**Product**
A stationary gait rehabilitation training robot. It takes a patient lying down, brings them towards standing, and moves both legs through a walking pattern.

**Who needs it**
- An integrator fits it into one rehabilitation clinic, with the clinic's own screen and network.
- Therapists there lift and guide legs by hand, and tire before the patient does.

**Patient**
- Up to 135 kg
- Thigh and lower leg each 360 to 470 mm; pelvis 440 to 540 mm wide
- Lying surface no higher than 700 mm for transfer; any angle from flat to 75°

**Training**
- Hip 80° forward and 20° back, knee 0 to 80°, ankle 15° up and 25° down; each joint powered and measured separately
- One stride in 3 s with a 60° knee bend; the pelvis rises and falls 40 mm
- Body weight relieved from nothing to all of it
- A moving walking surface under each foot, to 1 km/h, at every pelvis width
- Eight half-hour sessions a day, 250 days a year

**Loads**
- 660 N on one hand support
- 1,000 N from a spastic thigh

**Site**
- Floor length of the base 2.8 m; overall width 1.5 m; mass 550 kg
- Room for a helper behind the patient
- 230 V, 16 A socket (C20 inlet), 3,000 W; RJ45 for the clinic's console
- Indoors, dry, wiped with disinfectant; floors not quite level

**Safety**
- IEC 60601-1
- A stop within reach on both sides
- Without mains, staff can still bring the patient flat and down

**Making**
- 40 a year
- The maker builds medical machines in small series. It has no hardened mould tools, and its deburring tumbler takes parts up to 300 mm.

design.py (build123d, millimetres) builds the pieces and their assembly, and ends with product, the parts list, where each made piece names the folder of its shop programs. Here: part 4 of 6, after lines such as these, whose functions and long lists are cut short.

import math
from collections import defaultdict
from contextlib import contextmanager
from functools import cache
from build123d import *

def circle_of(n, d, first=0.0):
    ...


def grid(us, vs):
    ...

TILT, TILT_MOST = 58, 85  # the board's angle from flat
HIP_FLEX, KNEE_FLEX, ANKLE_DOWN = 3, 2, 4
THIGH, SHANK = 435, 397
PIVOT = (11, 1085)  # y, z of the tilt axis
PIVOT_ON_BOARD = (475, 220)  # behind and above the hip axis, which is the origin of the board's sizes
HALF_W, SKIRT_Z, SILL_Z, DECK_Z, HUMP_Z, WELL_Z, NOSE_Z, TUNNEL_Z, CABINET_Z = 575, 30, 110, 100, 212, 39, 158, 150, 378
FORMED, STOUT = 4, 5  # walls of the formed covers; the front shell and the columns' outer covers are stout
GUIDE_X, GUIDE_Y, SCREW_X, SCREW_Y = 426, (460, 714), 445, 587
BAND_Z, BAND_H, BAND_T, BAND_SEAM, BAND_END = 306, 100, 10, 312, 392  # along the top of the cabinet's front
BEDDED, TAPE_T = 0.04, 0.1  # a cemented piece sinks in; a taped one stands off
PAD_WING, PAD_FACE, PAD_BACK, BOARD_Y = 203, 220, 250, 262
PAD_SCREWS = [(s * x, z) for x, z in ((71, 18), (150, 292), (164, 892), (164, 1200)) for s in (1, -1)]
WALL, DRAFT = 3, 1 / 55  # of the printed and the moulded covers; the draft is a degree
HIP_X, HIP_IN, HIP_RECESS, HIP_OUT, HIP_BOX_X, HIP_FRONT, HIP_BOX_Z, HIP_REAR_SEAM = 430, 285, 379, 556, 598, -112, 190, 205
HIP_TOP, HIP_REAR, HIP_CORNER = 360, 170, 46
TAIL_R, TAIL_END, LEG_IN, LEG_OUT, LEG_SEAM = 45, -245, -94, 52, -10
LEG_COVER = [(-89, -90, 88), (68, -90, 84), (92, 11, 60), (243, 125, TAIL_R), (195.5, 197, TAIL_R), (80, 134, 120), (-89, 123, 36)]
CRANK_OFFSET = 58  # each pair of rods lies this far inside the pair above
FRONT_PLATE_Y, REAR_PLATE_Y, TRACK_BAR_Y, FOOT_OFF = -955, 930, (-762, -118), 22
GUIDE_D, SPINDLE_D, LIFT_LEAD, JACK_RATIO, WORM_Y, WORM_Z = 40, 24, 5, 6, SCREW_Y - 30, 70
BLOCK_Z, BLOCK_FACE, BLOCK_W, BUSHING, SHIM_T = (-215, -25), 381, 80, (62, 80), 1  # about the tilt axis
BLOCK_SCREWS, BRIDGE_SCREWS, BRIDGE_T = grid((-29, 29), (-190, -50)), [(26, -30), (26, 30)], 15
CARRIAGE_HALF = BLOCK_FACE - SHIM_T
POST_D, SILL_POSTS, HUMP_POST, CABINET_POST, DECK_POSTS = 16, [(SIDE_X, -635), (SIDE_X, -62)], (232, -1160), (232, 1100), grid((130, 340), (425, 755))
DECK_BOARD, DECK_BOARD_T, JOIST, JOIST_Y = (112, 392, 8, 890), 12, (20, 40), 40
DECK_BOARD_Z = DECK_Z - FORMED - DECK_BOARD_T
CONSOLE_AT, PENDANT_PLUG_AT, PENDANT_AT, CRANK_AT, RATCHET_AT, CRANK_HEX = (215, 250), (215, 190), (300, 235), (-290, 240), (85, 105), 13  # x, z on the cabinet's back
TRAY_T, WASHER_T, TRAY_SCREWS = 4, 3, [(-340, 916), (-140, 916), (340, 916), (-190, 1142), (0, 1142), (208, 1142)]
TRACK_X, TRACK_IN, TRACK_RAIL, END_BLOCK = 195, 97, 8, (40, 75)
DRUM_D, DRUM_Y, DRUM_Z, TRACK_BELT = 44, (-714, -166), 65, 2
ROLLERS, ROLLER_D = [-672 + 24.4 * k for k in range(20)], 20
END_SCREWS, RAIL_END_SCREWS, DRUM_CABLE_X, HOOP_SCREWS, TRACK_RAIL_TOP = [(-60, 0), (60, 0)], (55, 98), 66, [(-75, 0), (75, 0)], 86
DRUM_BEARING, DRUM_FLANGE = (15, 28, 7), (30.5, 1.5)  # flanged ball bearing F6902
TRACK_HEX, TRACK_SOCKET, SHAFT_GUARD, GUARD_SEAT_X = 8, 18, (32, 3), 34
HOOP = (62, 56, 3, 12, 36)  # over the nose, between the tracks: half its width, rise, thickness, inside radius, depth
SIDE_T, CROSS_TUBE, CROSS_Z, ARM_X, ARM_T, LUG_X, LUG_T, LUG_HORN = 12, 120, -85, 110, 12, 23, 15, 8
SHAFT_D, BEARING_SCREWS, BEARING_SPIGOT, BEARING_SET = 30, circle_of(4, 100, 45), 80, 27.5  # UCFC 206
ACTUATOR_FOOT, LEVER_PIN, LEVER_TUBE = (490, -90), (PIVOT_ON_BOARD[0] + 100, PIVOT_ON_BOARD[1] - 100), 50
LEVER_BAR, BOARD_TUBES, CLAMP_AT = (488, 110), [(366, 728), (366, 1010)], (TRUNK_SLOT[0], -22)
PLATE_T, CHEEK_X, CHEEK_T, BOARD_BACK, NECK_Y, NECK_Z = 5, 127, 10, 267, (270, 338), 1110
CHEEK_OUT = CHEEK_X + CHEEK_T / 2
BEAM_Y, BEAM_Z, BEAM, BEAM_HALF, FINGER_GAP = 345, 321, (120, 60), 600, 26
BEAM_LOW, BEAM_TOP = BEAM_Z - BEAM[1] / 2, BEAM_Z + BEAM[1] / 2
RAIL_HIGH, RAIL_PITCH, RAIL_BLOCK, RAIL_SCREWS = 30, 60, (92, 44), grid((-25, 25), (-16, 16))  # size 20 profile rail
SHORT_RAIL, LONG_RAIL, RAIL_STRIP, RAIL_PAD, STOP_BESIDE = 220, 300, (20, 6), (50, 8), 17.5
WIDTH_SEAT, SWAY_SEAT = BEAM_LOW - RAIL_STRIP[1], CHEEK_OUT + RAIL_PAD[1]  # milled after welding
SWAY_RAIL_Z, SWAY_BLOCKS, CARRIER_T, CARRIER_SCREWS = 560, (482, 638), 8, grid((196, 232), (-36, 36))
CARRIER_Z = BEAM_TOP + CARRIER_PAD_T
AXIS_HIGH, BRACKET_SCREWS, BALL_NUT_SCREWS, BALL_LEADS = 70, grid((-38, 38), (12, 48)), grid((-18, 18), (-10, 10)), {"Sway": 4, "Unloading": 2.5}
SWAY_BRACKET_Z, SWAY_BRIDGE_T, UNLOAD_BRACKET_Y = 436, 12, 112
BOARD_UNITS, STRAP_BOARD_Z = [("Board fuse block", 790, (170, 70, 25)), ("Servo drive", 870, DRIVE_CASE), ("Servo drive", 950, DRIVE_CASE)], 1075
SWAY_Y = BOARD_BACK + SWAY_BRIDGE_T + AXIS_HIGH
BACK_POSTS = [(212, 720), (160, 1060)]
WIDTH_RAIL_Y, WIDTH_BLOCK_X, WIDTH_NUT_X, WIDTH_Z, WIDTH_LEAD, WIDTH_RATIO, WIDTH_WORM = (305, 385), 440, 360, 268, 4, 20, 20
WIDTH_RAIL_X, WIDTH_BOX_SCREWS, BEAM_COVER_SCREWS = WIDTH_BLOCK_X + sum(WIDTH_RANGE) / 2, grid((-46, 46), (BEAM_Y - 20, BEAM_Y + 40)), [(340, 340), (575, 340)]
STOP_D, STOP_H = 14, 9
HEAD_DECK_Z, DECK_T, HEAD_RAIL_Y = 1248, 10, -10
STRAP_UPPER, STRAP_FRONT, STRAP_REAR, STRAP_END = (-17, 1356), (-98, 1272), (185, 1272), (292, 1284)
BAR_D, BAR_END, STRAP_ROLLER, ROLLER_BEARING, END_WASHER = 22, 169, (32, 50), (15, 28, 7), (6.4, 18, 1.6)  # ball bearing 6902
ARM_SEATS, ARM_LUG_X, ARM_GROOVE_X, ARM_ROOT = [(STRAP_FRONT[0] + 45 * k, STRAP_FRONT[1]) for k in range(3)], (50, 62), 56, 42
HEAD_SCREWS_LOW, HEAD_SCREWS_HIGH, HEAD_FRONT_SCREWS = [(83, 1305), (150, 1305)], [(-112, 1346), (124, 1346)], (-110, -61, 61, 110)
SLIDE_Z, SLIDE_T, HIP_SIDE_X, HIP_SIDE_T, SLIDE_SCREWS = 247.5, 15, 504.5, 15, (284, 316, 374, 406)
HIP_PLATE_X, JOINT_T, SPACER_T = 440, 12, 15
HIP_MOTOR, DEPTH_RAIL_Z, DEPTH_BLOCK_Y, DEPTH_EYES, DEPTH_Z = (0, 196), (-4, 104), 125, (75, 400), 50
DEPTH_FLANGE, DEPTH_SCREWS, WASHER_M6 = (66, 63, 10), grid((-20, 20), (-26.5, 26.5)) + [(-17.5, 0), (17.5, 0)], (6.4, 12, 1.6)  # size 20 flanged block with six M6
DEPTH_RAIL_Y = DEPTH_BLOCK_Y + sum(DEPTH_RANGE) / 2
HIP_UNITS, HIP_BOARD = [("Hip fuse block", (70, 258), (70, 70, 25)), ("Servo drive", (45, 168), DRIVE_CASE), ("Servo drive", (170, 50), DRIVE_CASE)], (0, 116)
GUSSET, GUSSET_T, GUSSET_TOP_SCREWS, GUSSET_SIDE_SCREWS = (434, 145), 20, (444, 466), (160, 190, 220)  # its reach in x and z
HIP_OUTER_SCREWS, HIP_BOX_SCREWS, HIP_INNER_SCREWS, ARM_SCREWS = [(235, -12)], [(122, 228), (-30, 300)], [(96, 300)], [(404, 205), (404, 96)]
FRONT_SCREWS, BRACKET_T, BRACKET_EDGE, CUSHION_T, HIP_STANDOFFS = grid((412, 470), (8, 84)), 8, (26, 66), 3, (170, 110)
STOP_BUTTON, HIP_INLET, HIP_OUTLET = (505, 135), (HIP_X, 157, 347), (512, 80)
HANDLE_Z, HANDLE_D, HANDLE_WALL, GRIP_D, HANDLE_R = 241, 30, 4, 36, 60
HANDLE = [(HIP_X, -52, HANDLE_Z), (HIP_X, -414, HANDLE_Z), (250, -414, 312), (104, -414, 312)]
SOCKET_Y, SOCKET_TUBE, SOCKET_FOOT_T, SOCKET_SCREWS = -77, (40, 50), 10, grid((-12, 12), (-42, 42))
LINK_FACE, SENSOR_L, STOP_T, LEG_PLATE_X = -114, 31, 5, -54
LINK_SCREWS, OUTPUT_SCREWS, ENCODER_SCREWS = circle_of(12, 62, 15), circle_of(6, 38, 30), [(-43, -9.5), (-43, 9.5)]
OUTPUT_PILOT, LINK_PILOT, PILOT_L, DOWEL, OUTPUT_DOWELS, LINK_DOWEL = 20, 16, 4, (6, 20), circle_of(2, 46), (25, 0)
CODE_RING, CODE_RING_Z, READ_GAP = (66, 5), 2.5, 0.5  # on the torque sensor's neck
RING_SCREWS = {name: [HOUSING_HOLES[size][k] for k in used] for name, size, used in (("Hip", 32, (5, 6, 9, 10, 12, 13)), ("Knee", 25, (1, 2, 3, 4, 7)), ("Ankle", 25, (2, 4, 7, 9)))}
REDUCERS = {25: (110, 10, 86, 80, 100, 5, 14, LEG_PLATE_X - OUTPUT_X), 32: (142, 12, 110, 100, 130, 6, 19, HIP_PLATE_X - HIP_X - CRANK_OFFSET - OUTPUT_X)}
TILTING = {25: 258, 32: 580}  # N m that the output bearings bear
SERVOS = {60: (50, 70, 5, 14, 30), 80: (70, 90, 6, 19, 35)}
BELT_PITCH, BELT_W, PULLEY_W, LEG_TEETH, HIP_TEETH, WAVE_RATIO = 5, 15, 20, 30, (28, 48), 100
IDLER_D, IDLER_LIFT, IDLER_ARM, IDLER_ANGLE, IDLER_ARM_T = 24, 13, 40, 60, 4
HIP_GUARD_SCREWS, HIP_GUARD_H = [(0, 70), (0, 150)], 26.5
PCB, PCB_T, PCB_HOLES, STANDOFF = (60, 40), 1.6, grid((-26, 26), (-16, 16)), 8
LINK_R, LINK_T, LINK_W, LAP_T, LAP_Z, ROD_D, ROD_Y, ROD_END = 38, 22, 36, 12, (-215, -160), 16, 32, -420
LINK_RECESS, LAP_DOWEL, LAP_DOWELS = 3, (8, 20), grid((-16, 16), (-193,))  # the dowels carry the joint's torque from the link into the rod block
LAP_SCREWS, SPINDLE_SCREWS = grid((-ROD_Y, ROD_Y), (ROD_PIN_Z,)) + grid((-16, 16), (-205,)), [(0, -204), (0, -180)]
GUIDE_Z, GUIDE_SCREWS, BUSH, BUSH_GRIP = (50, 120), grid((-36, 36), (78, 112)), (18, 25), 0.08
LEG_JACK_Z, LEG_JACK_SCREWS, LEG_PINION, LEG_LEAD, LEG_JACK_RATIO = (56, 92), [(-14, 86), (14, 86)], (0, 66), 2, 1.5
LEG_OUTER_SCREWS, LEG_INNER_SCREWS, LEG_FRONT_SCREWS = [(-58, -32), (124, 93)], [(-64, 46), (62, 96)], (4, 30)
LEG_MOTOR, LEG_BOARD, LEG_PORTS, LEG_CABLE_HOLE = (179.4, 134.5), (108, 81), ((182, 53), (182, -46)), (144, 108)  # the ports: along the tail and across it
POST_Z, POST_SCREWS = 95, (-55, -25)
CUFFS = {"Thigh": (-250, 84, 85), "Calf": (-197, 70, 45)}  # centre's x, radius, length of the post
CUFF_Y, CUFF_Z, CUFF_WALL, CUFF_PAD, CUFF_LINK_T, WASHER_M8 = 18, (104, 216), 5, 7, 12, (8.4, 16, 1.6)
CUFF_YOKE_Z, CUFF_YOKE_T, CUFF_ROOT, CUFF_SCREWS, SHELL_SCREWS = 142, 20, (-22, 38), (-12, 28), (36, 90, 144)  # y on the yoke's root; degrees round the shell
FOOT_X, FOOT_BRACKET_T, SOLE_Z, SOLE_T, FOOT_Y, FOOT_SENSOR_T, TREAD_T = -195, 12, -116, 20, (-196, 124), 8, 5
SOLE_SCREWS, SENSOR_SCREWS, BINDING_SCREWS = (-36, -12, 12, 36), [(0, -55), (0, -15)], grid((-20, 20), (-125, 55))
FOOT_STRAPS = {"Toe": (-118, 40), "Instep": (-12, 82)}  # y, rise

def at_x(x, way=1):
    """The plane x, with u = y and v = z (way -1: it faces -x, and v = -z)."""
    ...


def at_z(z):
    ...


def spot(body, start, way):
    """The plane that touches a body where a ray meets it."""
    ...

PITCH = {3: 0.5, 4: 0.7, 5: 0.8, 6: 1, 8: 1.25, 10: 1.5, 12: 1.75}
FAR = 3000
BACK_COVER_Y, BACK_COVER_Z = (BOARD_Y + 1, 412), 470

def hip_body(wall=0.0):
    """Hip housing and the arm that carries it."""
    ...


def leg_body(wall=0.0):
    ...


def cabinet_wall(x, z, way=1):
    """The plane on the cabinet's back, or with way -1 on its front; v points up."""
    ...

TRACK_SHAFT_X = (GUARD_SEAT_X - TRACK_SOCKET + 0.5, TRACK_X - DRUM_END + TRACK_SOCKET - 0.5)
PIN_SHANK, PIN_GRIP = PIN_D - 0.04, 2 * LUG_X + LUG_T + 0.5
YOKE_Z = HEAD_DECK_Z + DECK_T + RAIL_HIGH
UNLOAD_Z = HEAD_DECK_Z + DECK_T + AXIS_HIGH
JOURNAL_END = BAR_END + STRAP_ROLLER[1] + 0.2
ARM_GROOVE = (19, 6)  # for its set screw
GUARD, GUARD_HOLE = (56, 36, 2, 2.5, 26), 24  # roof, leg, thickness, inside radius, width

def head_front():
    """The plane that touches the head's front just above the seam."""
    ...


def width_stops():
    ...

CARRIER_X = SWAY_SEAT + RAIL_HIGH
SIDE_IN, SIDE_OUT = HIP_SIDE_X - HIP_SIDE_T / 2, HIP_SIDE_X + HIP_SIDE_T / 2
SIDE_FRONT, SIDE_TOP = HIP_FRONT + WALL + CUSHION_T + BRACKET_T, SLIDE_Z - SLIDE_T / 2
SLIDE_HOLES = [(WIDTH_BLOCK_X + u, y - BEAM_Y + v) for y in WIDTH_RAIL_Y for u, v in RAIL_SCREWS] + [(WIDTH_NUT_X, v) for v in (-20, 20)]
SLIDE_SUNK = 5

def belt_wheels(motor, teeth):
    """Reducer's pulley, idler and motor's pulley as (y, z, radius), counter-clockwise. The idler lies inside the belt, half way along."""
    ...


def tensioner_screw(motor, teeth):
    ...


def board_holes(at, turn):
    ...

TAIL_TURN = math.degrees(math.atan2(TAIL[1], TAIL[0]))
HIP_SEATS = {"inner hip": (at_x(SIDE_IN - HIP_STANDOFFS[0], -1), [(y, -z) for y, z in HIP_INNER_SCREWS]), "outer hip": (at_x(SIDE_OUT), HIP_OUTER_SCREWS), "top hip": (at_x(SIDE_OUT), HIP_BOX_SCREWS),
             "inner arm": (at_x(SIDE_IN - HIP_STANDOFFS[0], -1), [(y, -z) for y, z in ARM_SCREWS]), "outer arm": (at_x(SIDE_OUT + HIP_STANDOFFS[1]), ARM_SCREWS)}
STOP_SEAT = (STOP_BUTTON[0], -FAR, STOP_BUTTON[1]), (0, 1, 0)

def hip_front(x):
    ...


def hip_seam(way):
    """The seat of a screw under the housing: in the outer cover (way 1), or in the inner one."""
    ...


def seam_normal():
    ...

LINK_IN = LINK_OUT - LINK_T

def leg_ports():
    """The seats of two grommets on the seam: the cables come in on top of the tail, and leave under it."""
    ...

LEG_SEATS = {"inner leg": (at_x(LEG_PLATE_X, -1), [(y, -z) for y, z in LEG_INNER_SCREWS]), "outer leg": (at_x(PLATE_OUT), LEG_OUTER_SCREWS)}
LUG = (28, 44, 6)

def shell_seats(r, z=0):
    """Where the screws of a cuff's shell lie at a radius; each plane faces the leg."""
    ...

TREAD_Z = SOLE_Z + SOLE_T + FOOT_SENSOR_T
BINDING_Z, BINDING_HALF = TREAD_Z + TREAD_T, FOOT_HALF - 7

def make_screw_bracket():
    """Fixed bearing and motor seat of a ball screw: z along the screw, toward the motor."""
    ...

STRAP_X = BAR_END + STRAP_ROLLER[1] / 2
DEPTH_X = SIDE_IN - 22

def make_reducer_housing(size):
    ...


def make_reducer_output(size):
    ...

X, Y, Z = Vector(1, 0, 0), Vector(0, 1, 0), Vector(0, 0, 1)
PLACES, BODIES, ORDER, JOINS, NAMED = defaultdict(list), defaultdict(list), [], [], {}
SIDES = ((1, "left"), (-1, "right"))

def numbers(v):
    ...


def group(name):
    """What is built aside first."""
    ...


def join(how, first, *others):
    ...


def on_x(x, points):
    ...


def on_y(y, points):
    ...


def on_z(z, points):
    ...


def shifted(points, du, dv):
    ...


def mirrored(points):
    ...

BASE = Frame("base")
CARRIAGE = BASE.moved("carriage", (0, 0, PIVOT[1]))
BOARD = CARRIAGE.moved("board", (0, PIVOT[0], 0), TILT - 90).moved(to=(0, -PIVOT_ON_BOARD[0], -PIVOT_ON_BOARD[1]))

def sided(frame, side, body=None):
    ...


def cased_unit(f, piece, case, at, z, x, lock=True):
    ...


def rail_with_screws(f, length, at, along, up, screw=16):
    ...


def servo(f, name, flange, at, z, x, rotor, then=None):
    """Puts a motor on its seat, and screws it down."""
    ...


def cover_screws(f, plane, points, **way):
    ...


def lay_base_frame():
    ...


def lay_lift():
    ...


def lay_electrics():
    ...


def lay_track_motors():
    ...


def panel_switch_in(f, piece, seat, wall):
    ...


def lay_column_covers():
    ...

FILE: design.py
def lay_base_covers():
    for s, _ in SIDES:
        sided(BASE, s).flat("Deck board", (0, 0, DECK_BOARD_Z + DECK_BOARD_T / 2), even="z", travel=400, then=Y * -1000)
    with group("deck") as deck:
        shell = NAMED["deck"] = BASE.flat("Rear deck")
        on_wall = lambda piece, seat: BASE.put(piece, seat.offset(TAPE_T).origin, seat.z_dir, seat.x_dir, way=seat.z_dir, travel=50)
        join("glue", shell, on_wall("Cabinet band", cabinet_wall(0, BAND_Z, -1)), *[on_wall("Cabinet band end", cabinet_wall(s * (BAND_SEAM + 1 + BAND_END) / 2, BAND_Z, -1)) for s, _ in SIDES])
        for piece, at in (("Console socket", CONSOLE_AT), ("Pendant socket", PENDANT_PLUG_AT)):
            panel_switch_in(BASE, piece, cabinet_wall(*at), FORMED)
        seat = cabinet_wall(*PENDANT_AT)
        holster, _ = BASE.step([BASE.copy(piece, seat.origin, seat.z_dir, seat.x_dir) for piece in ("Pendant holster", "Pendant")], seat.z_dir, 50)
        join("glue", shell, holster, on_wall("Hand crank", cabinet_wall(*CRANK_AT)), on_wall("Tilt ratchet", cabinet_wall(*RATCHET_AT)))
        join("press", shell, BASE.put("Blanking plug", (0, WORM_Y, TUNNEL_Z), travel=30))
    BASE.step([deck], Z, 400, Y * 1300)
    BASE.screws(5, 25, on_z(DECK_Z, mirrored(DECK_POSTS)), Z, "Button screw")
    BASE.screws(5, 12, on_z(CABINET_Z, mirrored([CABINET_POST])), Z, "Button screw")
    BASE.flat("Front shell", travel=300)
    BASE.screws(5, 12, on_z(SILL_Z, mirrored(SILL_POSTS[:1])) + on_z(HUMP_Z, mirrored([HUMP_POST])), Z, "Button screw")
    BASE.screws(5, 12, on_z(SILL_Z, mirrored(SILL_POSTS[1:])), Z, lock=False)


def lay_track(s, side):
    f, out = sided(BASE, s).moved(to=(TRACK_X, 0, 0)), TRACK_IN + TRACK_RAIL
    drum, idler, rails = f"{side} drum", f"{side} idler", []
    sided(BASE, s).put("Shaft guard", (GUARD_SEAT_X, DRUM_Y[1], DRUM_Z), X, way=X, travel=40)
    sided(BASE, s).flat("Drum shaft", (sum(TRACK_SHAFT_X) / 2, DRUM_Y[1], DRUM_Z), X, 90, drum)
    with group(f"{side} track") as track:
        for way in (-1, 1):
            rails.append(f.flat("Track rail", (way * (TRACK_IN + TRACK_RAIL / 2), 0, 0), X, 40))
            if way < 0:
                for y in TRACK_BAR_Y:
                    f.flat("Track end block", (0, y, WELL_Z), X, 40)
                f.flat("Roller bed", (0, 0, DRUM_Z + (DRUM_D - ROLLER_D) / 2), X, 40)
                NAMED[idler] = f.step([f.copy("Idler axle", (0, DRUM_Y[0], DRUM_Z), X), f.copy("Idler shell", (0, DRUM_Y[0], DRUM_Z), X, body=idler)], X, 40)
                bearings = [f.copy("Drum bearing", (end * (TRACK_IN - DRUM_FLANGE[1]), DRUM_Y[1], DRUM_Z), X * end) for end in (-1, 1)]
                NAMED[drum] = f.step([*bearings, f.copy("Drive drum", (0, DRUM_Y[1], DRUM_Z), -X, body=drum)], X, 40)
                NAMED[f"{side} track belt"] = f.flat("Track belt", way=X, travel=220)
            f.screws(5, 16, on_x(way * out, grid(TRACK_BAR_Y, RAIL_END_SCREWS)), X * way, "Button screw", lock=True)
            f.screws(6, 20, [(way * out, DRUM_Y[0], DRUM_Z)], X * way, "Button screw", lock=True)
        for rail, bearing in zip(rails, bearings):
            join("press", rail, bearing)
    f.step([track], X, 25, Z * 120)  # it is set down in the well, and pushed inward onto the shaft
    f.screws(6, 60, [(x, y, WELL_Z + END_BLOCK[1] - 28) for x, _ in END_SCREWS for y in TRACK_BAR_Y], Z, lock="nylon patch")  # they pass through the shell's floor


def bush_lugs(f, lugs, at):
    for (s, _), lug in zip(SIDES, lugs):
        join("press", lug, sided(f, s).put("Pin bush", (LUG_X - LUG_T / 2, *at), X, way=X, travel=20))


def clevis(f, y, z):
    end = PIN_GRIP - LUG_X - LUG_T / 2
    f.put("Clevis pin", (-LUG_X - LUG_T / 2, y, z), X, way=-X, travel=64, then=Z * -150)
    f.put("Shaft cap", (end, y, z), X, way=X, travel=20, then=Z * -150)
    f.screws(10, 20, [(end + 5, y, z)], X, then=Z * -150)


def lay_carriage():
    with group("carriage") as carriage:
        tube = CARRIAGE.flat("Carriage tube", (0, SCREW_Y, CROSS_Z))
        lugs = [sided(CARRIAGE, s).flat("Foot lug", (LUG_X, *ACTUATOR_FOOT), -Y) for s, _ in SIDES]
        for (s, _), lug in zip(SIDES, lugs):
            c = sided(CARRIAGE, s)
            join("weld", tube, lug, c.flat("Carriage arm", (ARM_X, 0, 0), X), c.flat("Carriage side", (CARRIAGE_HALF - SIDE_T / 2, 0, 0), X))
        bush_lugs(CARRIAGE, lugs, ACTUATOR_FOOT)
        for s, side in SIDES:
            c, seat = sided(CARRIAGE, s), (ARM_X - ARM_T / 2, PIVOT[0], 0)
            NAMED[f"{side} tilt bearing"] = c.step([c.copy("Flange bearing", seat, -X), c.copy("Flange bearing ring", seat, -X, -Y, body="board")], -X, 50)
            c.screws(10, 25, on_x(seat[0] - 12, shifted(BEARING_SCREWS, PIVOT[0], 0)), -X, travel=56, then=Y * -150)
            c.flat("Cable clamp", (ARM_X + ARM_T / 2 + 6, *CLAMP_AT), X, 30)
            c.screws(5, 20, [(ARM_X + ARM_T / 2 + 12, *CLAMP_AT)], X)
    CARRIAGE.step([carriage], -Y, 900)
    for s, _ in SIDES:
        c = sided(CARRIAGE, s)
        c.step([c.copy("Carriage shim", (BLOCK_FACE - SHIM_T / 2, y, 0), even="x") for y in GUIDE_Y], Z, 210)
        c.screws(10, 30, [p for y in GUIDE_Y for p in on_x(CARRIAGE_HALF - SIDE_T, shifted(BLOCK_SCREWS, y, 0))], -X)  # then the carriage is run up, and the shafts' top screws are drawn tight


def lay_beam():
    f = sided(BOARD, 1, "beam")
    with group("beam") as beam:
        NAMED["beam"] = f.flat("Hip beam", (0, BEAM_Y, BEAM_Z))
        seats = grid((WIDTH_RAIL_X, -WIDTH_RAIL_X), WIDTH_RAIL_Y)
        join("weld", NAMED["beam"], *f.step([f.copy("Rail strip", p, -Z) for p in on_z(BEAM_LOW, seats)], -Z, 40),
             *f.step([sided(f, s).copy("Carrier pad", (0, BEAM_Y, BEAM_TOP)) for s, _ in SIDES], Z, 40))
        for p in on_z(WIDTH_SEAT, seats):
            rail_with_screws(f, SHORT_RAIL, p, X, -Z)
        NAMED["width unit"] = f.step([f.copy("Width gearbox"), f.copy("Width worm", (0, BEAM_Y + WIDTH_WORM, 232), body="width rotor"), f.copy("Width spindle", (0, BEAM_Y, WIDTH_Z), X, body="width spindle"),
                                      *[f.copy("Width nut", (s * WIDTH_NUT_X, BEAM_Y, WIDTH_Z), body=f"{side} hip arm") for s, side in SIDES]], -Z, 80)
        f.screws(5, 14, on_z(BEAM_LOW - 8, WIDTH_BOX_SCREWS), -Z)
    return beam


def ball_screw(name, at, z, x, nut_at, nut_body, way, travel):
    """A screw drive on the board: bracket, screw, nut and motor."""
    f, rotor, up = BOARD, f"{name.lower()} rotor", Vector(z).cross(Vector(x))
    unit = f.step([f.copy(f"{name} screw bracket", at, z, x), f.copy(f"{name} screw", at, z, x, body=rotor), f.copy(f"{name} nut", nut_at, z, x, body=nut_body)], way, travel)
    f.screws(6, 20, [Vector(at) + Vector(x) * u + Vector(z) * v + up * (10 - AXIS_HIGH) for u, v in BRACKET_SCREWS], up)
    f.screws(5, 16, [Vector(nut_at) + Vector(x) * u + up * v + Vector(z) * 8 for u, v in BALL_NUT_SCREWS], z, body=nut_body, travel=55, then=up * 200)
    join("clamp", unit[1], servo(f, name, 60, Vector(at) + Vector(z) * 60, -Vector(z), x, rotor, up * 200)[1])
    NAMED[f"{name} unit"] = unit


def bar_end(f, at, guard=None, body=None):
    """A washer and a screw keep what turns on the bar; guard: the way in which the roof of a guard lies."""
    f.put("End washer", (JOURNAL_END, *at), X, body=body, way=X, travel=20)
    x = JOURNAL_END + END_WASHER[2] + GUARD[2] * (guard is not None)
    if guard is not None:
        f.put("Strap guard", Vector(x, *at) + guard * GUARD_HOLE, -X, -guard, body=body, way=X, travel=70)
    f.screws(6, 16 if guard is not None else 14, [(x, *at)], X, "Button screw", body, lock=True)


def strap_roller(f, at, guard, body=None):
    with group(f"strap roller {len(PLACES['Strap roller']) + 1}") as unit:
        roller = f.put("Strap roller", (BAR_END, *at), X, body=body)
        join("press", roller, *[f.put("Roller bearing", (BAR_END + k * (STRAP_ROLLER[1] - ROLLER_BEARING[2]), *at), X, body=body, way=X * (2 * k - 1), travel=30) for k in (0, 1)])
    f.step([unit], X, 60)
    bar_end(f, at, guard, body)
    return roller


def strap_end(f):
    """Where a strap leaves its front roller, and the way in which it hangs."""
    r, a = STRAP_ROLLER[0] / 2 + 1.5, math.radians(90 - TILT)
    return Vector(STRAP_X, STRAP_FRONT[0] - r * math.cos(a), STRAP_FRONT[1] - r * math.sin(a)), Vector(0, math.sin(a), -math.cos(a))


def lay_board():
    f, beam = BOARD, lay_beam()
    with group("board") as board:
        plate = f.flat("Board plate", (0, BOARD_Y + PLATE_T / 2, 0))
        NAMED["cheeks"] = cheeks = [sided(f, s).flat("Board cheek", (CHEEK_X, 0, 0), Y) for s, _ in SIDES]
        between = [f.flat("Lever bar", (0, *LEVER_BAR), Y), *[f.flat("Board tube", (0, *p), Y) for p in BOARD_TUBES], f.flat("Sway bridge", (0, BOARD_BACK + SWAY_BRIDGE_T / 2, 0), Y),
                   f.flat("Head deck", (0, 0, HEAD_DECK_Z + DECK_T / 2), Z, 200)]
        for cheek in cheeks:
            join("weld", cheek, plate, *between)
        lugs = [sided(f, s).flat("Lever lug", (LUG_X, *LEVER_PIN), Y) for s, _ in SIDES]
        join("weld", between[0], *lugs)
        join("weld", between[-1], *f.step([sided(f, s).copy("Arm lug", (sum(ARM_LUG_X) / 2, 0, 0), even="x") for s, _ in SIDES], Z, 200))
        join("weld", plate, *[f.put("Back post", (x, BOARD_BACK, z), Y, way=Y) for x, z in mirrored(BACK_POSTS)])
        for (s, _), cheek in zip(SIDES, cheeks):
            join("weld", cheek, f.put("Rail pad", (s * CHEEK_OUT, BEAM_Y, SWAY_RAIL_Z), X * s, Z, way=X * s, travel=40))
        bush_lugs(f, lugs, LEVER_PIN)
        f.step([beam], X, 800)
        for s, side in SIDES:
            g = sided(f, s)
            rail_with_screws(g, LONG_RAIL, (SWAY_SEAT, BEAM_Y, SWAY_RAIL_Z), Z, X)
            blocks = [g.put("Rail block", (SWAY_SEAT, BEAM_Y, z), X, Z, body="beam", travel=SWAY_RAIL_Z + LONG_RAIL / 2 + 60 - z) for z in SWAY_BLOCKS]
            at = Vector(SWAY_SEAT, BEAM_Y - s * STOP_BESIDE, SWAY_RAIL_Z)
            stop = g.put("Sway stop", at, X, way=X, travel=40)
            g.screws(5, 16, [at + X * STOP_H], X, "Button screw", travel=40, lock=True)
            NAMED["sway stops"] = [[block, stop] for block in blocks[::-1]]
            b = sided(f, s, "beam")
            b.put("Beam carrier", (CARRIER_X, BEAM_Y, CARRIER_Z), way=Y, travel=200)
            b.screws(5, 14, [(CARRIER_X + CARRIER_T, BEAM_Y + v, z + u) for z in SWAY_BLOCKS for u, v in RAIL_SCREWS], X)
            b.screws(8, 20, on_z(CARRIER_Z + CARRIER_T, shifted(CARRIER_SCREWS, 0, BEAM_Y)), Z)
        b = sided(f, 1, "beam")
        join("clamp", NAMED["width unit"][1], servo(b, "Width", 60, (0, BEAM_Y + WIDTH_WORM, 232), Z, X, "width rotor")[1])
        ball_screw("Sway", (0, SWAY_Y, SWAY_BRACKET_Z), Z, X, (0, SWAY_Y, BEAM_TOP), "beam", Z, 40)
        for piece, z, case in BOARD_UNITS:
            cased_unit(f, piece, case, (0, BOARD_BACK, z), Y, X)
        points = shifted(PCB_HOLES, 0, STRAP_BOARD_Z)
        f.step([f.copy("Board spacer", p, Y) for p in on_y(BOARD_BACK, points)], Y, 20)
        f.put("Amplifier board", (0, BOARD_BACK + STANDOFF, STRAP_BOARD_Z), Y, X, way=Y, travel=60)
        f.screws(3, 14, on_y(BOARD_BACK + STANDOFF + PCB_T, points), Y)
        rail_with_screws(f, SHORT_RAIL, (0, HEAD_RAIL_Y, HEAD_DECK_Z + DECK_T), Y, Z)
        yoke, y = sided(f, 1, "yoke"), STRAP_UPPER[0]
        yoke.put("Rail block", (0, y, HEAD_DECK_Z + DECK_T), Z, Y, way=-Y, travel=200)
        yoke.flat("Unloading yoke", (0, y, YOKE_Z), travel=150)
        yoke.screws(5, 14, [(v, y + u, YOKE_Z + 8) for u, v in RAIL_SCREWS], Z)
        ball_screw("Unloading", (0, UNLOAD_BRACKET_Y, UNLOAD_Z), Y, -X, (0, y + 17, UNLOAD_Z), "yoke", Y, 330)
    f.step([board], -Y, 900)
    f.put("Tilt shaft", (0, *PIVOT_ON_BOARD), X, way=X, travel=280)
    for s, _ in SIDES:
        g = sided(f, s)
        g.put("Shaft cap", (CHEEK_OUT, *PIVOT_ON_BOARD), X, way=X, travel=30)
        g.screws(10, 20, [(CHEEK_OUT + 5, *PIVOT_ON_BOARD)], X)
        sided(CARRIAGE, s, "board").screws(6, 6, [(ARM_X - ARM_T / 2 - BEARING_SET, PIVOT[0] - SHAFT_D / 2 + 0.02 - 6, 0)], -Y, "Set screw")
    foot, pin = CARRIAGE.point((0, *ACTUATOR_FOOT)), f.point((0, *LEVER_PIN))
    NAMED["tilt actuator"] = BASE.step([BASE.copy("Tilt actuator", foot, pin - foot, body="tilt actuator"), BASE.copy("Tilt actuator rod", pin, pin - foot, body="tilt rod")], -Z, 200)
    clevis(CARRIAGE, *ACTUATOR_FOOT)
    clevis(f, *LEVER_PIN)


STRAP_PULL = Vector(0, STRAP_UPPER[0] - STRAP_END[0], STRAP_UPPER[1] + STRAP_ROLLER[0] / 2 + 2 - STRAP_END[1]).normalized()
STRAP_FITTINGS = {"Strap buckle": 60, "Carabiner": 120}  # below the roller, with the strap drawn up short

def lay_board_covers():
    f = BOARD
    f.flat("Back cover", way=Y, travel=160)
    f.screws(5, 12, on_y(BACK_COVER_Y[1], mirrored(BACK_POSTS)), Y, "Button screw")
    f.flat("Lower head cover", way=-Y, travel=450)
    for s, _ in SIDES:
        g = sided(f, s)
        g.put("Strap arm", (0, *STRAP_FRONT), X, way=X, travel=140)
        g.screws(5, 12, [(ARM_GROOVE_X, STRAP_FRONT[0], STRAP_FRONT[1] + ARM_GROOVE[0] / 2 + 12)], Z, "Set screw", travel=30)
    f.flat("Upper head cover", travel=170)
    front = head_front()
    f.screws(2.9, 9.5, [front.from_local_coords((x, 0)) for x in HEAD_FRONT_SCREWS], front.z_dir, "Tapping screw")
    for s, _ in SIDES:
        cover_screws(sided(f, s), at_x(CHEEK_OUT), HEAD_SCREWS_LOW + HEAD_SCREWS_HIGH)
    with group("pad") as pad:
        backing = f.flat("Pad board", (0, (PAD_BACK + BOARD_Y) / 2, 0))
        NAMED["pad"] = f.flat("Back pad", way=-Y, travel=60)
        join("glue", backing, NAMED["pad"])
    f.step([pad], -Y, 700)
    f.step([f.copy("Thick washer", p, -Y) for p in on_y(PAD_BACK, PAD_SCREWS)], -Y, 60)
    f.screws(5, 20, on_y(PAD_BACK - WASHER_T, PAD_SCREWS), -Y, "Button screw", travel=60)
    NAMED["yoke bar"], *_ = [f.put("Strap bar", (0, *at), X, body=body, way=X, travel=460) for at, body in ((STRAP_UPPER, "yoke"), (STRAP_REAR, None), (STRAP_END, None))]
    f.screws(6, 6, [(0, STRAP_UPPER[0], STRAP_UPPER[1] + BAR_D / 2 - 0.02 + 6)], Z, "Set screw", "yoke", travel=40)
    f.screws(5, 12, [(0, STRAP_REAR[0], STRAP_REAR[1] - BAR_D / 2 + 0.02 - 12)], -Z, "Set screw", travel=30)
    for s, side in SIDES:
        g = sided(f, s)
        NAMED[f"{side} strap roller"] = strap_roller(g, STRAP_FRONT, Z)
        NAMED[f"{side} rear roller"] = strap_roller(g, STRAP_REAR, -Z)
        NAMED[f"{side} yoke roller"] = strap_roller(g, STRAP_UPPER, Z, "yoke")
        g.put("Strap load cell", (CHEEK_OUT, *STRAP_END), X, STRAP_PULL, way=X, travel=100)
        bar_end(g, STRAP_END)
        start, down = strap_end(g)
        g.step([g.copy(piece, start + down * far, -down, body=f"{side} {piece.lower()}") for piece, far in STRAP_FITTINGS.items()], X, 100)


def lay_joint(f, name, kind, size, plate_x, motor, flange, teeth, board, link):
    """A joint's drive on its plate. f has its origin on the axis; link is the frame that turns."""
    _, thick, _, _, circle, screw, shaft, high = REDUCERS[size]
    part, seat, face, out = name.split()[1].capitalize(), (plate_x, 0, 0), plate_x - high, link.way(-Z)
    down = Vector(0, out.dot(f.way(Y)), out.dot(f.way(Z)))
    across = X.cross(down)
    unit = f.step([f.copy(f"{kind} reducer housing", seat, -X, -Z), f.copy(f"{kind} reducer output", seat, -X, down, body=link.body), f.copy(f"{kind} wave generator", seat, X, -Y, body=f"{name} wave")], -X, 60)
    f.screws(screw, 20, on_x(plate_x - thick, circle_of(8, circle, 22.5)), -X)
    ring = f.put(f"{part} stop ring", (face + 1 - STOP_T / 2, 0, 0), -X, -Z, "z", way=-X, travel=20)
    f.screws(5, 12, [(face + 1 - STOP_T, -v, -u) for u, v in RING_SCREWS[part]], -X, "Button screw", lock=True)
    f.step([f.copy("Dowel", X * (face + 8) + down * u + across * v, -X, body=link.body) for u, v in OUTPUT_DOWELS], -X, 30)
    with group(f"{name} stop") as stop:
        finger = f.put("Stop finger", (face - STOP_T / 2, 0, 0), -X, down, body=link.body)
        buffer = f.put("Stop buffer", (face - STOP_T / 2, 0, 0), -X, down, body=link.body, way=down, travel=20)
        join("glue", finger, buffer)
    f.step([stop], -X, 20)
    f.put("Encoder head", (face + 1 - STOP_T, 0, 0), -X, -Z, way=-X, travel=20)
    f.screws(3, 8, [(face - 4 - STOP_T, -v, -u) for u, v in ENCODER_SCREWS], -X)
    with group(f"{name} sensor") as sensing:
        sensor = f.put("Hip torque sensor" if kind == "Hip" else "Torque sensor", (face - STOP_T, 0, 0), -X, down, body=link.body)
        join("glue", sensor, f.put("Encoder ring", (face - STOP_T - CODE_RING_Z, 0, 0), -X, body=link.body, way=X, travel=30))  # retaining compound
        join("press", sensor, f.put("Dowel", X * (face - STOP_T - SENSOR_L + DOWEL[1] / 2) + down * LINK_DOWEL[0], -X, body=link.body, way=-X, travel=30))
    f.step([sensing], -X, 50)
    f.screws(8, 25, [X * (face - STOP_T - 8) + down * u + across * v for u, v in OUTPUT_SCREWS], -X, body=link.body)
    toward = Vector(0, -motor[0], -motor[1]).normalized()
    turn = TAIL_TURN if motor == LEG_MOTOR else 0
    points = board_holes(board, turn)
    f.step([f.copy("Board spacer", (plate_x, *p), -X) for p in points], -X, 20)
    f.put("Amplifier board", (plate_x - STANDOFF, *board), -X, (0, math.cos(math.radians(turn)), math.sin(math.radians(turn))), way=-X, travel=60)
    f.screws(3, 16, on_x(plate_x - STANDOFF - PCB_T, points), -X)
    rotor = servo(f, part, flange, (plate_x, *motor), X, toward if motor == LEG_MOTOR else -toward, f"{name} rotor")
    wheels = []
    for piece, at, count, bore, flat, body in (("Pulley", motor, teeth[0], SERVOS[flange][3], toward if motor == LEG_MOTOR else -toward, f"{name} rotor"), ("Plain pulley", (0, 0), teeth[1], shaft, -Y, f"{name} wave")):
        wheels.append(f.put(f"{piece} {count}T", (plate_x + JOINT_T + 2, *at), X, flat, body=body, way=X, travel=30))
        f.screws(5, 8, [Vector(plate_x + JOINT_T + 2 + PULLEY_W / 2, *at) + flat * (bore / 2 - 1 + 8)], flat, "Set screw", body, X * 80, count * BELT_PITCH / math.pi / 2 + 6)
    pivot = tensioner_screw(motor, teeth)
    f.put("Belt tensioner", (plate_x + JOINT_T, *pivot), X, Vector(0, *belt_wheels(motor, teeth)[1][:2]) - Vector(0, *pivot), way=X, travel=30)
    # With the idler swung back, the slack belt is hooked over the motor's flanged pulley and slid onto the plain one. Then the arm is swung out and clamped.
    belt_copy = f.put(f"{kind} belt", (plate_x + JOINT_T + 2 + PULLEY_W / 2, 0, 0), even="x", way=None, in_place="wound")
    f.screws(5, 14, [(plate_x + JOINT_T + IDLER_ARM_T, *pivot)], X, travel=30)
    NAMED[name] = dict(frame=f, unit=unit, motor=rotor, wheels=wheels, belt=belt_copy, at=(plate_x, *motor), stop=[buffer, ring])


def lay_leg_module(f, upper, name, cuff, link):
    """Knee or ankle: drive, length jack, covers and cuff. upper is the thigh or shank whose rods it slides on."""
    with group(name) as module:
        f.flat("Joint plate", (LEG_PLATE_X + JOINT_T / 2, 0, 0))
        guide = f.put("Guide block", way=X, travel=80)
        f.screws(6, 25, on_x(LEG_PLATE_X, GUIDE_SCREWS), -X)
        for z, way in ((GUIDE_Z[0], -Z), (GUIDE_Z[1] - BUSH[1], Z)):
            join("press", guide, *f.step([f.copy("Rod bush", (0, y, z)) for y in (-ROD_Y, ROD_Y)], way, 30))
        lay_joint(f, name, "Leg", 25, LEG_PLATE_X, LEG_MOTOR, 60, (LEG_TEETH, LEG_TEETH), LEG_BOARD, link)
        crank, flat = f"{upper.body} crank", Vector(0, -0.6, 0.8)
        NAMED[crank] = f.step([f.copy("Length jack"), f.copy("Length pinion", (0, *LEG_PINION), X, flat, body=crank), upper.copy("Length spindle"), f.copy("Length counter", (0, *LEG_PINION), even="z")], X, 60)
        f.screws(4, 45, on_x(20, LEG_JACK_SCREWS), X)
        with group(f"{name} cover") as cover:
            lug = (LEG_SEAM, LEG_COVER[0][0] + WALL + (DRAFT * LUG[0] + LUG[2]) / 2, sum(LEG_FRONT_SCREWS) / 2)
            inner = f.handed("inner leg cover", -X)
            join("glue", inner, f.flat("Cover lug", lug, X, 40, even="z"))  # solvent cement
        f.step([cover], -X, 260)
        cover_screws(f, *LEG_SEATS["inner leg"])
        grommets = [f.copy("Leg grommet", seat.origin, seat.z_dir, X * math.copysign(1, across), "x") for seat, (_, across) in zip(leg_ports(), LEG_PORTS)]
        join("glue", inner, *f.step(grommets, X, 40))  # they stay in the inner cover when the outer one comes off
        with group(f"{name} outer cover") as cover:
            shell = f.handed("outer leg cover", X)
            join("glue", shell, f.flat("Crank bezel", (LEG_OUT - 1.5 * WALL, 0, 0), -X, 80))  # solvent cement
            join("press", shell, f.put("Blanking plug", (8, -ROD_Y, spot(leg_body(0.0), (8, -ROD_Y, -FAR), Z).origin.Z), -Z, way=-Z, travel=30))
        f.step([cover], X, 100)
        cover_screws(f, *LEG_SEATS["outer leg"])
        f.screws(2.9, 9.5, [(LEG_SEAM + 9, LEG_COVER[0][0] + 9 * DRAFT, z) for z in LEG_FRONT_SCREWS], -Y, "Tapping screw")
        f.put("Length crank", (48, *LEG_PINION), X, flat, body=crank, way=X, travel=40)
        f.screws(4, 6, [Vector(57, *LEG_PINION) + flat * 10], flat, "Set screw", crank)
        x, r, length = CUFFS[cuff]
        centre, outside = Vector(x, CUFF_Y, 0), LEG_PLATE_X - length
        with group(f"{name} cuff") as ring:
            level = centre + Z * CUFF_YOKE_Z
            NAMED[f"{name} cuff yoke"] = f.put(f"{cuff} cuff yoke", level, even="z")
            NAMED[f"{name} cuff"] = shell = f.put(f"{cuff} cuff shell", centre, even="x", travel=130)
            for seat in shell_seats(r - CUFF_WALL + 1):
                f.screws(5, 12, [level + seat.origin], seat.z_dir, "Button screw", lock=True)
            join("glue", shell, f.put(f"{cuff} cuff strap", centre, even="x", travel=130))  # self-adhesive hook tape keeps it in place, and it peels off for washing
            f.flat("Cuff link", (outside - CUFF_LINK_T / 2, 0, 0), X, 30)
            f.screws(6, 25, [(outside, CUFF_Y + y, CUFF_YOKE_Z) for y in CUFF_SCREWS], X, "Button screw", lock=True)
        f.put(f"{cuff} cuff post", (LEG_PLATE_X, sum(POST_SCREWS) / 2, POST_Z), -X, way=-X, travel=60)
        f.step([ring], -Y, 250)
        points = on_x(outside - CUFF_LINK_T, [(y, POST_Z) for y in POST_SCREWS])
        f.step([f.copy("Washer M8", p, -X) for p in points], -X, 10, Z * -60)
        f.screws(8, length + 25, [Vector(p) - X * WASHER_M8[2] for p in points], -X, lock=False)  # they are slackened to set the cuff, before the leg is laid in
    return module


def lay_segment(f, module):
    """Thigh or shank: cranked link, rod block and rods, and the module that slides on them."""
    with group(f.body) as segment:
        link = f.put("Cranked link")
        rod_block = f.put("Rod block", way=X, travel=40)
        f.step([f.copy("Leg rod", (0, y, 0)) for y in (-ROD_Y, ROD_Y)], -Z, 70)
        f.screws(5, 40, on_x(-12 - LAP_T, LAP_SCREWS), -X)
        dowels = f.step([f.copy("Lap dowel", p, -X) for p in on_x(LAP_DOWEL[1] / 2 - 12, LAP_DOWELS)], -X, 30)
        for piece in (link, rod_block):
            join("press", piece, *dowels)
        f.step([module], -Z, 200)
        f.screws(4, 40, on_x(-12 - LAP_T, SPINDLE_SCREWS), -X, travel=48, then=Y * -200)
    return segment


def lay_foot(f):
    with group(f.body) as foot:
        f.flat("Sole plate", (FOOT_X, 0, 0))
        f.flat("Foot sensor", (FOOT_X, 0, SOLE_Z + SOLE_T), travel=30)
        f.screws(6, 16, on_z(SOLE_Z + 11, shifted(SENSOR_SCREWS, FOOT_X, 0)), -Z)
        NAMED[f"{f.body} tread"] = f.flat("Tread plate", (FOOT_X, 0, TREAD_Z), travel=30)
        NAMED[f.body] = f.flat("Foot binding", (FOOT_X, 0, BINDING_Z), travel=30)
        f.screws(5, 16, on_z(BINDING_Z + 5, shifted(BINDING_SCREWS, FOOT_X, 0)), Z, "Button screw", lock=True)
        for strap, (y, _) in FOOT_STRAPS.items():
            f.flat(f"{strap} strap", (FOOT_X, y, BINDING_Z), travel=120)
            for way in (1, -1):
                f.screws(4.2, 13, [(FOOT_X + way * (BINDING_HALF + 3), y, BINDING_Z + 20)], X * way, "Tapping screw")
        f.flat("Foot bracket", (LINK_FACE - FOOT_BRACKET_T / 2, 0, 0), X, 30)
        f.screws(6, 25, [(LINK_FACE, y, SOLE_Z + SOLE_T / 2) for y in SOLE_SCREWS], X)
    return foot


def leg_frames(s, side):
    """Hip drive, thigh, knee module, shank, ankle module and foot."""
    hip = sided(BOARD, s, f"{side} hip slide").moved(to=(HIP_X + CRANK_OFFSET, 0, 0))
    thigh = hip.moved(f"{side} thigh", (-CRANK_OFFSET, 0, 0), -HIP_FLEX)
    knee = thigh.moved(f"{side} knee housing", (0, 0, -THIGH))
    shank = knee.moved(f"{side} shank", (-CRANK_OFFSET, 0, 0), KNEE_FLEX)
    ankle = shank.moved(f"{side} ankle housing", (0, 0, -SHANK))
    foot = ankle.moved(f"{side} foot", turn=ANKLE_DOWN)
    return hip, thigh, knee, shank, ankle, foot


def width_stop(f, at):
    stop = f.put("Width stop", (*at, BEAM_LOW), -Z, way=-Z, travel=40, then=Y * 200)
    f.screws(5, 20, [(*at, WIDTH_SEAT - STOP_H)], -Z, "Button screw", travel=40, then=Y * 200, lock=True)
    return stop


def lay_hip(s, side):
    hip, thigh = leg_frames(s, side)[:2]
    arm, slide, beam = sided(BOARD, s, f"{side} hip arm"), sided(BOARD, s, hip.body), sided(BOARD, s, "beam")
    with group(f"{side} hip drive") as drive:
        slide.flat("Hip drive plate", (HIP_PLATE_X + JOINT_T / 2, 0, 0))
        for z in DEPTH_RAIL_Z:
            slide.flat("Block spacer", (HIP_PLATE_X + JOINT_T + SPACER_T / 2, DEPTH_BLOCK_Y, z), X, 30)
            slide.put("Flanged rail block", (SIDE_IN, DEPTH_BLOCK_Y, z), -X, Y, way=X, travel=30)
        seats = [(DEPTH_BLOCK_Y + u, z + v) for z in DEPTH_RAIL_Z for u, v in DEPTH_SCREWS]
        slide.step([slide.copy("Washer M6", p, -X) for p in on_x(HIP_PLATE_X, seats)], -X, 20)
        slide.screws(6, 35, on_x(HIP_PLATE_X - WASHER_M6[2], seats), -X)
        lay_joint(hip, f"{side} hip", "Hip", 32, HIP_PLATE_X - HIP_X - CRANK_OFFSET, HIP_MOTOR, 80, HIP_TEETH, HIP_BOARD, thigh)
        slide.put("Hip belt guard", (HIP_PLATE_X + JOINT_T, 0, 0), X, Y, "x", way=X, travel=40)
        slide.screws(4, 30, on_x(HIP_PLATE_X + JOINT_T + 22, HIP_GUARD_SCREWS), X)
        NAMED[f"{side} depth"] = arm.step([arm.copy("Depth actuator", (DEPTH_X, DEPTH_EYES[1], DEPTH_Z), -Y, X), slide.copy("Depth actuator rod", (DEPTH_X, DEPTH_EYES[0], DEPTH_Z), -Y, X)], X, 60)
        slide.screws(8, 45, [(HIP_PLATE_X + JOINT_T + 34, DEPTH_EYES[0], DEPTH_Z)], X)
    with group(f"{side} handle") as handle:
        NAMED[f"{side} handle"] = tube = arm.handed("handle", Z)
        socket = arm.put("Handle socket", (HIP_X, SOCKET_Y, HANDLE_Z), way=Y, travel=80)
        join("weld", socket, tube, arm.flat("Handle foot", (SIDE_IN - SOCKET_FOOT_T / 2, SOCKET_Y, HANDLE_Z), X, 30))
        join("press", tube, arm.step([arm.copy(f"{side.capitalize()} grip", even="x")], None, along=tube)[0])
        join("glue", tube, arm.put("Handle plug", HANDLE[-1], -X, way=-X, travel=30))
    with group(f"{side} hip arm") as unit:
        arm.flat("Hip side plate", (HIP_SIDE_X, 0, 0))
        for z in DEPTH_RAIL_Z:
            rail_with_screws(arm, SHORT_RAIL, (SIDE_IN, DEPTH_RAIL_Y, z), Y, -X, 20)
        arm.step([drive], -Y, 560)
        arm.screws(8, 30, [(SIDE_OUT, DEPTH_EYES[1], DEPTH_Z)], X)
        arm.step([handle], -Y, 80)
        arm.screws(8, 25, on_x(SIDE_OUT, shifted(SOCKET_SCREWS, SOCKET_Y, HANDLE_Z)), X)
        bracket = arm.flat("Cover bracket", (0, SIDE_FRONT - BRACKET_T / 2, sum(BRACKET_EDGE) / 2), -Y, 30, even="z")
        join("glue", bracket, *arm.step([arm.copy("Cover washer", p, -Y) for p in on_y(SIDE_FRONT - BRACKET_T, FRONT_SCREWS)], -Y, 20))
        arm.screws(5, 16, [(HIP_SIDE_X, SIDE_FRONT - BRACKET_T + 3, z) for z in BRACKET_EDGE], -Y, "Button screw", lock=True)
        for piece, at, case in HIP_UNITS:
            cased_unit(arm, piece, case, (SIDE_OUT, *at), X, Y)
        arm.put("Hip gusset", (0, BEAM_Y, 0), travel=100)
        arm.screws(8, 30, [(SIDE_OUT, BEAM_Y, z) for z in GUSSET_SIDE_SCREWS], X)
        arm.put("Slide plate", (0, BEAM_Y, SLIDE_Z), travel=100)
        arm.screws(8, 30, [(HIP_SIDE_X, y, SLIDE_Z + SLIDE_T / 2) for y in SLIDE_SCREWS], Z)
        arm.screws(8, 25, [(x, BEAM_Y, SLIDE_Z + SLIDE_T / 2 - 8) for x in GUSSET_TOP_SCREWS], Z, travel=40)
    inner, outer = width_stops()
    first = width_stop(beam, inner)
    blocks = [arm.put("Rail block", (WIDTH_BLOCK_X, y, WIDTH_SEAT), -Z, X, way=X, travel=220) for y in WIDTH_RAIL_Y]
    NAMED[f"{side} width stops"] = [[blocks[0], stop] for stop in (first, width_stop(beam, outer))]
    arm.step([unit], X, 400)
    arm.screws(5, 16, on_z(SIDE_TOP + SLIDE_SUNK, shifted(SLIDE_HOLES, 0, BEAM_Y)), -Z, travel=130, then=Y * 200)
    for length, x, way, points, then in ((HIP_STANDOFFS[0], SIDE_IN, -X, ARM_SCREWS, Y * 200), (HIP_STANDOFFS[0], SIDE_IN, -X, HIP_INNER_SCREWS, Z * 200), (HIP_STANDOFFS[1], SIDE_OUT, X, ARM_SCREWS, None)):
        arm.step([arm.copy(f"Standoff {length}", p, way) for p in on_x(x, points)], way, 20, then)
    arm.handed("inner hip cover", -X, 180)
    arm.handed("inner arm cover", -X, 110, Z * -400)
    arm.handed("outer arm cover", X, 250)
    beam.handed("beam cover", X, 360)
    cover_screws(beam, at_z(BEAM_TOP), BEAM_COVER_SCREWS)
    with group(f"{side} outer hip cover") as cover:
        shell = arm.handed("outer hip cover", X)
        join("press", shell, arm.put("Outlet bush", (*HIP_OUTLET, spot(hip_body(0.0), (*HIP_OUTLET, -FAR), Z).origin.Z), -Z, way=-Z, travel=30))
        panel_switch_in(arm, "Stop button", spot(hip_body(0.0), *STOP_SEAT), WALL)
        out, middle = seam_normal(), (hip_seam(1).origin + hip_seam(-1).origin) / 2
        arm.put("Cover lug", middle - out * (WALL + LUG[2] / 2 + 9 * DRAFT) - X.cross(out) * 9, X, X.cross(out), "z", way=-out, travel=30)
        arm.screws(2.9, 9.5, [hip_seam(1).origin + out * 0.05], out, "Tapping screw")
    slant = Vector(0, 1, 1).normalized()
    arm.put("Hip grommet", Vector(HIP_INLET).project_to_plane(Plane((0, HIP_REAR - HIP_CORNER, HIP_TOP - HIP_CORNER), z_dir=slant).offset(HIP_CORNER)), slant, way=X, travel=200)
    arm.handed("top hip cover", X, 200)
    arm.step([cover], X, 250)
    ways_in = {"inner hip": {"travel": 60, "then": Z * 200}, "inner arm": {"travel": 40, "then": Z * -400}}
    for name, seats in HIP_SEATS.items():
        cover_screws(arm, *seats, **ways_in.get(name, {}))
    arm.screws(4, 12, [(x, hip_front(x), z) for x, z in FRONT_SCREWS], -Y, "Button screw")
    arm.screws(2.9, 9.5, [hip_seam(-1).origin + out * 0.05], out, "Tapping screw")


def lay_leg(s, side):
    hip, thigh, knee, shank, ankle, foot = leg_frames(s, side)
    for upper, module, name, cuff, link in ((thigh, knee, "knee", "Thigh", shank), (shank, ankle, "ankle", "Calf", foot)):
        upper.step([lay_segment(upper, lay_leg_module(module, upper, f"{side} {name}", cuff, link))], -X, 60)
        upper.screws(5, 25, on_x(LINK_IN + 7, LINK_SCREWS), -X, travel=35, then=Y * -300)
    foot.step([lay_foot(foot)], -X, 14, Y * -350)
    foot.screws(5, 25, on_x(LINK_FACE - FOOT_BRACKET_T, LINK_SCREWS), -X, travel=175, then=Y * -400)


def lay_out():
    lay_base_frame()
    lay_lift()
    lay_electrics()
    lay_track_motors()
    lay_base_covers()
    for s, side in SIDES:
        lay_track(s, side)
    hoop = (0, TRACK_BAR_Y[1], WELL_Z + END_BLOCK[1])
    BASE.flat("Track hoop", hoop, travel=80)
    BASE.screws(5, 12, [Vector(hoop) + (s * TRACK_X + x, y, HOOP[2]) for s, _ in SIDES for x, y in HOOP_SCREWS], Z, "Button screw")
    lay_carriage()
    lay_column_covers()
    lay_board()
    lay_board_covers()
    for s, side in SIDES:
        lay_hip(s, side)
    for s, side in SIDES:
        lay_leg(s, side)


# ---- the lists of the product
STEEL, ALLOY, WHITE = "mild steel S235", "aluminium 6061-T6", "#f1f0ec paint"
MADE = {(STEEL, "dark grey paint"): "Lift bed, End plate, Cross bar, Side tube, Upright, Upright cap, Sill post, Foot post, Column post, Deck post, Deck joist, Hump post, Cabinet post",
        (STEEL, WHITE): "Carriage tube, Carriage arm, Carriage side, Foot lug, Hip beam, Rail strip, Carrier pad, Beam carrier",
        (STEEL, "zinc steel"): "Electrical tray, Nut bridge, Top plate, Shaft cap",
        ("structural steel S355", "black paint"): "Left handle, Right handle, Handle socket, Handle foot",
        ("steel C45", "zinc steel"): "Cross shaft, Drum shaft, Width stop, Sway stop",
        ("steel C45", "steel"): "Shaft plug",
        ("steel C45", "chrome"): "Tilt shaft",
        ("alloy steel 42CrMo4", "chrome"): "Strap bar, Strap arm, Leg rod",
        ("alloy steel 42CrMo4", "zinc steel"): "Clevis pin",
        ("structural steel S355", "zinc steel"): "Stop finger, Hip stop ring, Knee stop ring, Ankle stop ring",
        ("hardened shaft steel", "steel"): "Guide shaft",
        ("stainless steel 303", "stainless steel"): "Strap roller",
        ("stainless steel 304", "stainless steel"): "Carriage shim",
        (STEEL, "#b5181e paint"): "Strap guard",
        (ALLOY, WHITE): "Board plate, Board cheek, Board tube, Lever bar, Sway bridge, Head deck, Arm lug, Rail pad, Lever lug, Back post",
        (ALLOY, "aluminium"): "Bushing block, Unloading yoke, Slide plate, Hip gusset, Hip side plate, Hip drive plate, Block spacer, Cover bracket, Rod block, "
                              "Joint plate, Guide block, Cuff link, Thigh cuff post, Calf cuff post, Foot bracket, Sole plate",
        ("aluminium 7075-T6", "aluminium"): "Cranked link",
        (ALLOY, "black aluminium"): "Track rail, Track end block, Tread plate, Thigh cuff yoke, Calf cuff yoke",
        ("aluminium 5052-H32", "aluminium"): "Track hoop",
        ("ABS", "#f1f0ec plastic"): "Front shell, Rear deck, Left column cover, Right column cover, Left column liner, Right column liner, Back cover, Cover spacer, Cover lug, "
                                    "Slot hood, Liner plate, Cabinet band, Cabinet band end",
        ("PA12", WHITE): "Lower head cover, Upper head cover, Left beam cover, Right beam cover",
        ("ABS", WHITE): ", ".join(f"{hand} {part} cover" for hand in ("Left", "Right") for part in (*HIP_SEATS, *LEG_SEATS)),
        ("PA12", "black paint"): "Thigh cuff shell, Calf cuff shell, Foot binding, Hip belt guard",
        ("ABS", "black plastic"): "Crank bezel, Shaft guard",
        ("plywood", "#8f9196 paint"): "Pad board, Deck board", ("foam", "#8f9196 plastic"): "Back pad", ("rubber NBR", "black rubber"): "Stop buffer", ("FR4", "green plastic"): "Amplifier board"}
STANDARDS = {"Screw": "ISO4762", "Button screw": "ISO7380", "Set screw": "ISO4026", "Tapping screw": "TAPPING"}


def threads_in(piece, *sizes):
    """The tapped holes of a bought part: its holes of these diameters."""
    found = []
    for face in piece.faces().filter_by(GeomType.CYLINDER):
        size = next((d for d in sizes if face.radius and abs(2 * face.radius - d) < 1e-3), None)
        if size:
            axis = face.axis_of_rotation
            along = [(Vector(v) - axis.position).dot(axis.direction) for v in face.vertices()]
            ends = [numbers(axis.position + axis.direction * t) for t in (max(along), min(along))]
            found.append({"male": False, "d": size, "pitch": PITCH[size], "from": ends[0], "to": ends[1]})
    return found


def thread(male, d, pitch, z0, z1):
    return [{"male": male, "d": d, "pitch": pitch, "from": [0, 0, z0], "to": [0, 0, z1]}]


def bought(name, finish, material="steel", **parts):
    """One bought unit. Each of its parts: grams, or grams and threads."""
    return {part.replace("_", " "): {"bought": name, "finish": finish, "material": material, **({"grams": words[0], "threads": words[1]} if isinstance(words, tuple) else {"grams": words})} for part, words in parts.items()}


def servo_motor(name, watts, torque, grams, rotor):
    rating = f"servo motor 48 V {watts} W {torque} N m 3000 rpm, with absolute encoder and {round(torque * 1.3, 1)} N m spring brake"
    return bought(rating, "black paint", "aluminium", **{f"{name}_motor": grams, f"{name}_motor_rotor": rotor})


def strain_wave(kind, size, grams):
    return bought(f"strain wave reducer size {size}, {WAVE_RATIO}:1, high-torque hat type, sealed, with large crossed roller output bearing ({TILTING[size]} N m of tilting moment) and input shaft", "steel",
                  **{f"{kind}_reducer_housing": (grams[0], threads_in(make_reducer_housing(size), 5)), f"{kind}_reducer_output": (grams[1], threads_in(make_reducer_output(size), 8)), f"{kind}_wave_generator": grams[2]})


def screw_drive(name, grams):
    return bought(f"ball screw 16x{BALL_LEADS[name]} for {name.lower()}, with flanged nut, bearing bracket and clamp coupling", "steel",
                  **{f"{name}_screw_bracket": (700, threads_in(make_screw_bracket(), 5)), f"{name}_screw": grams, f"{name}_nut": 190})
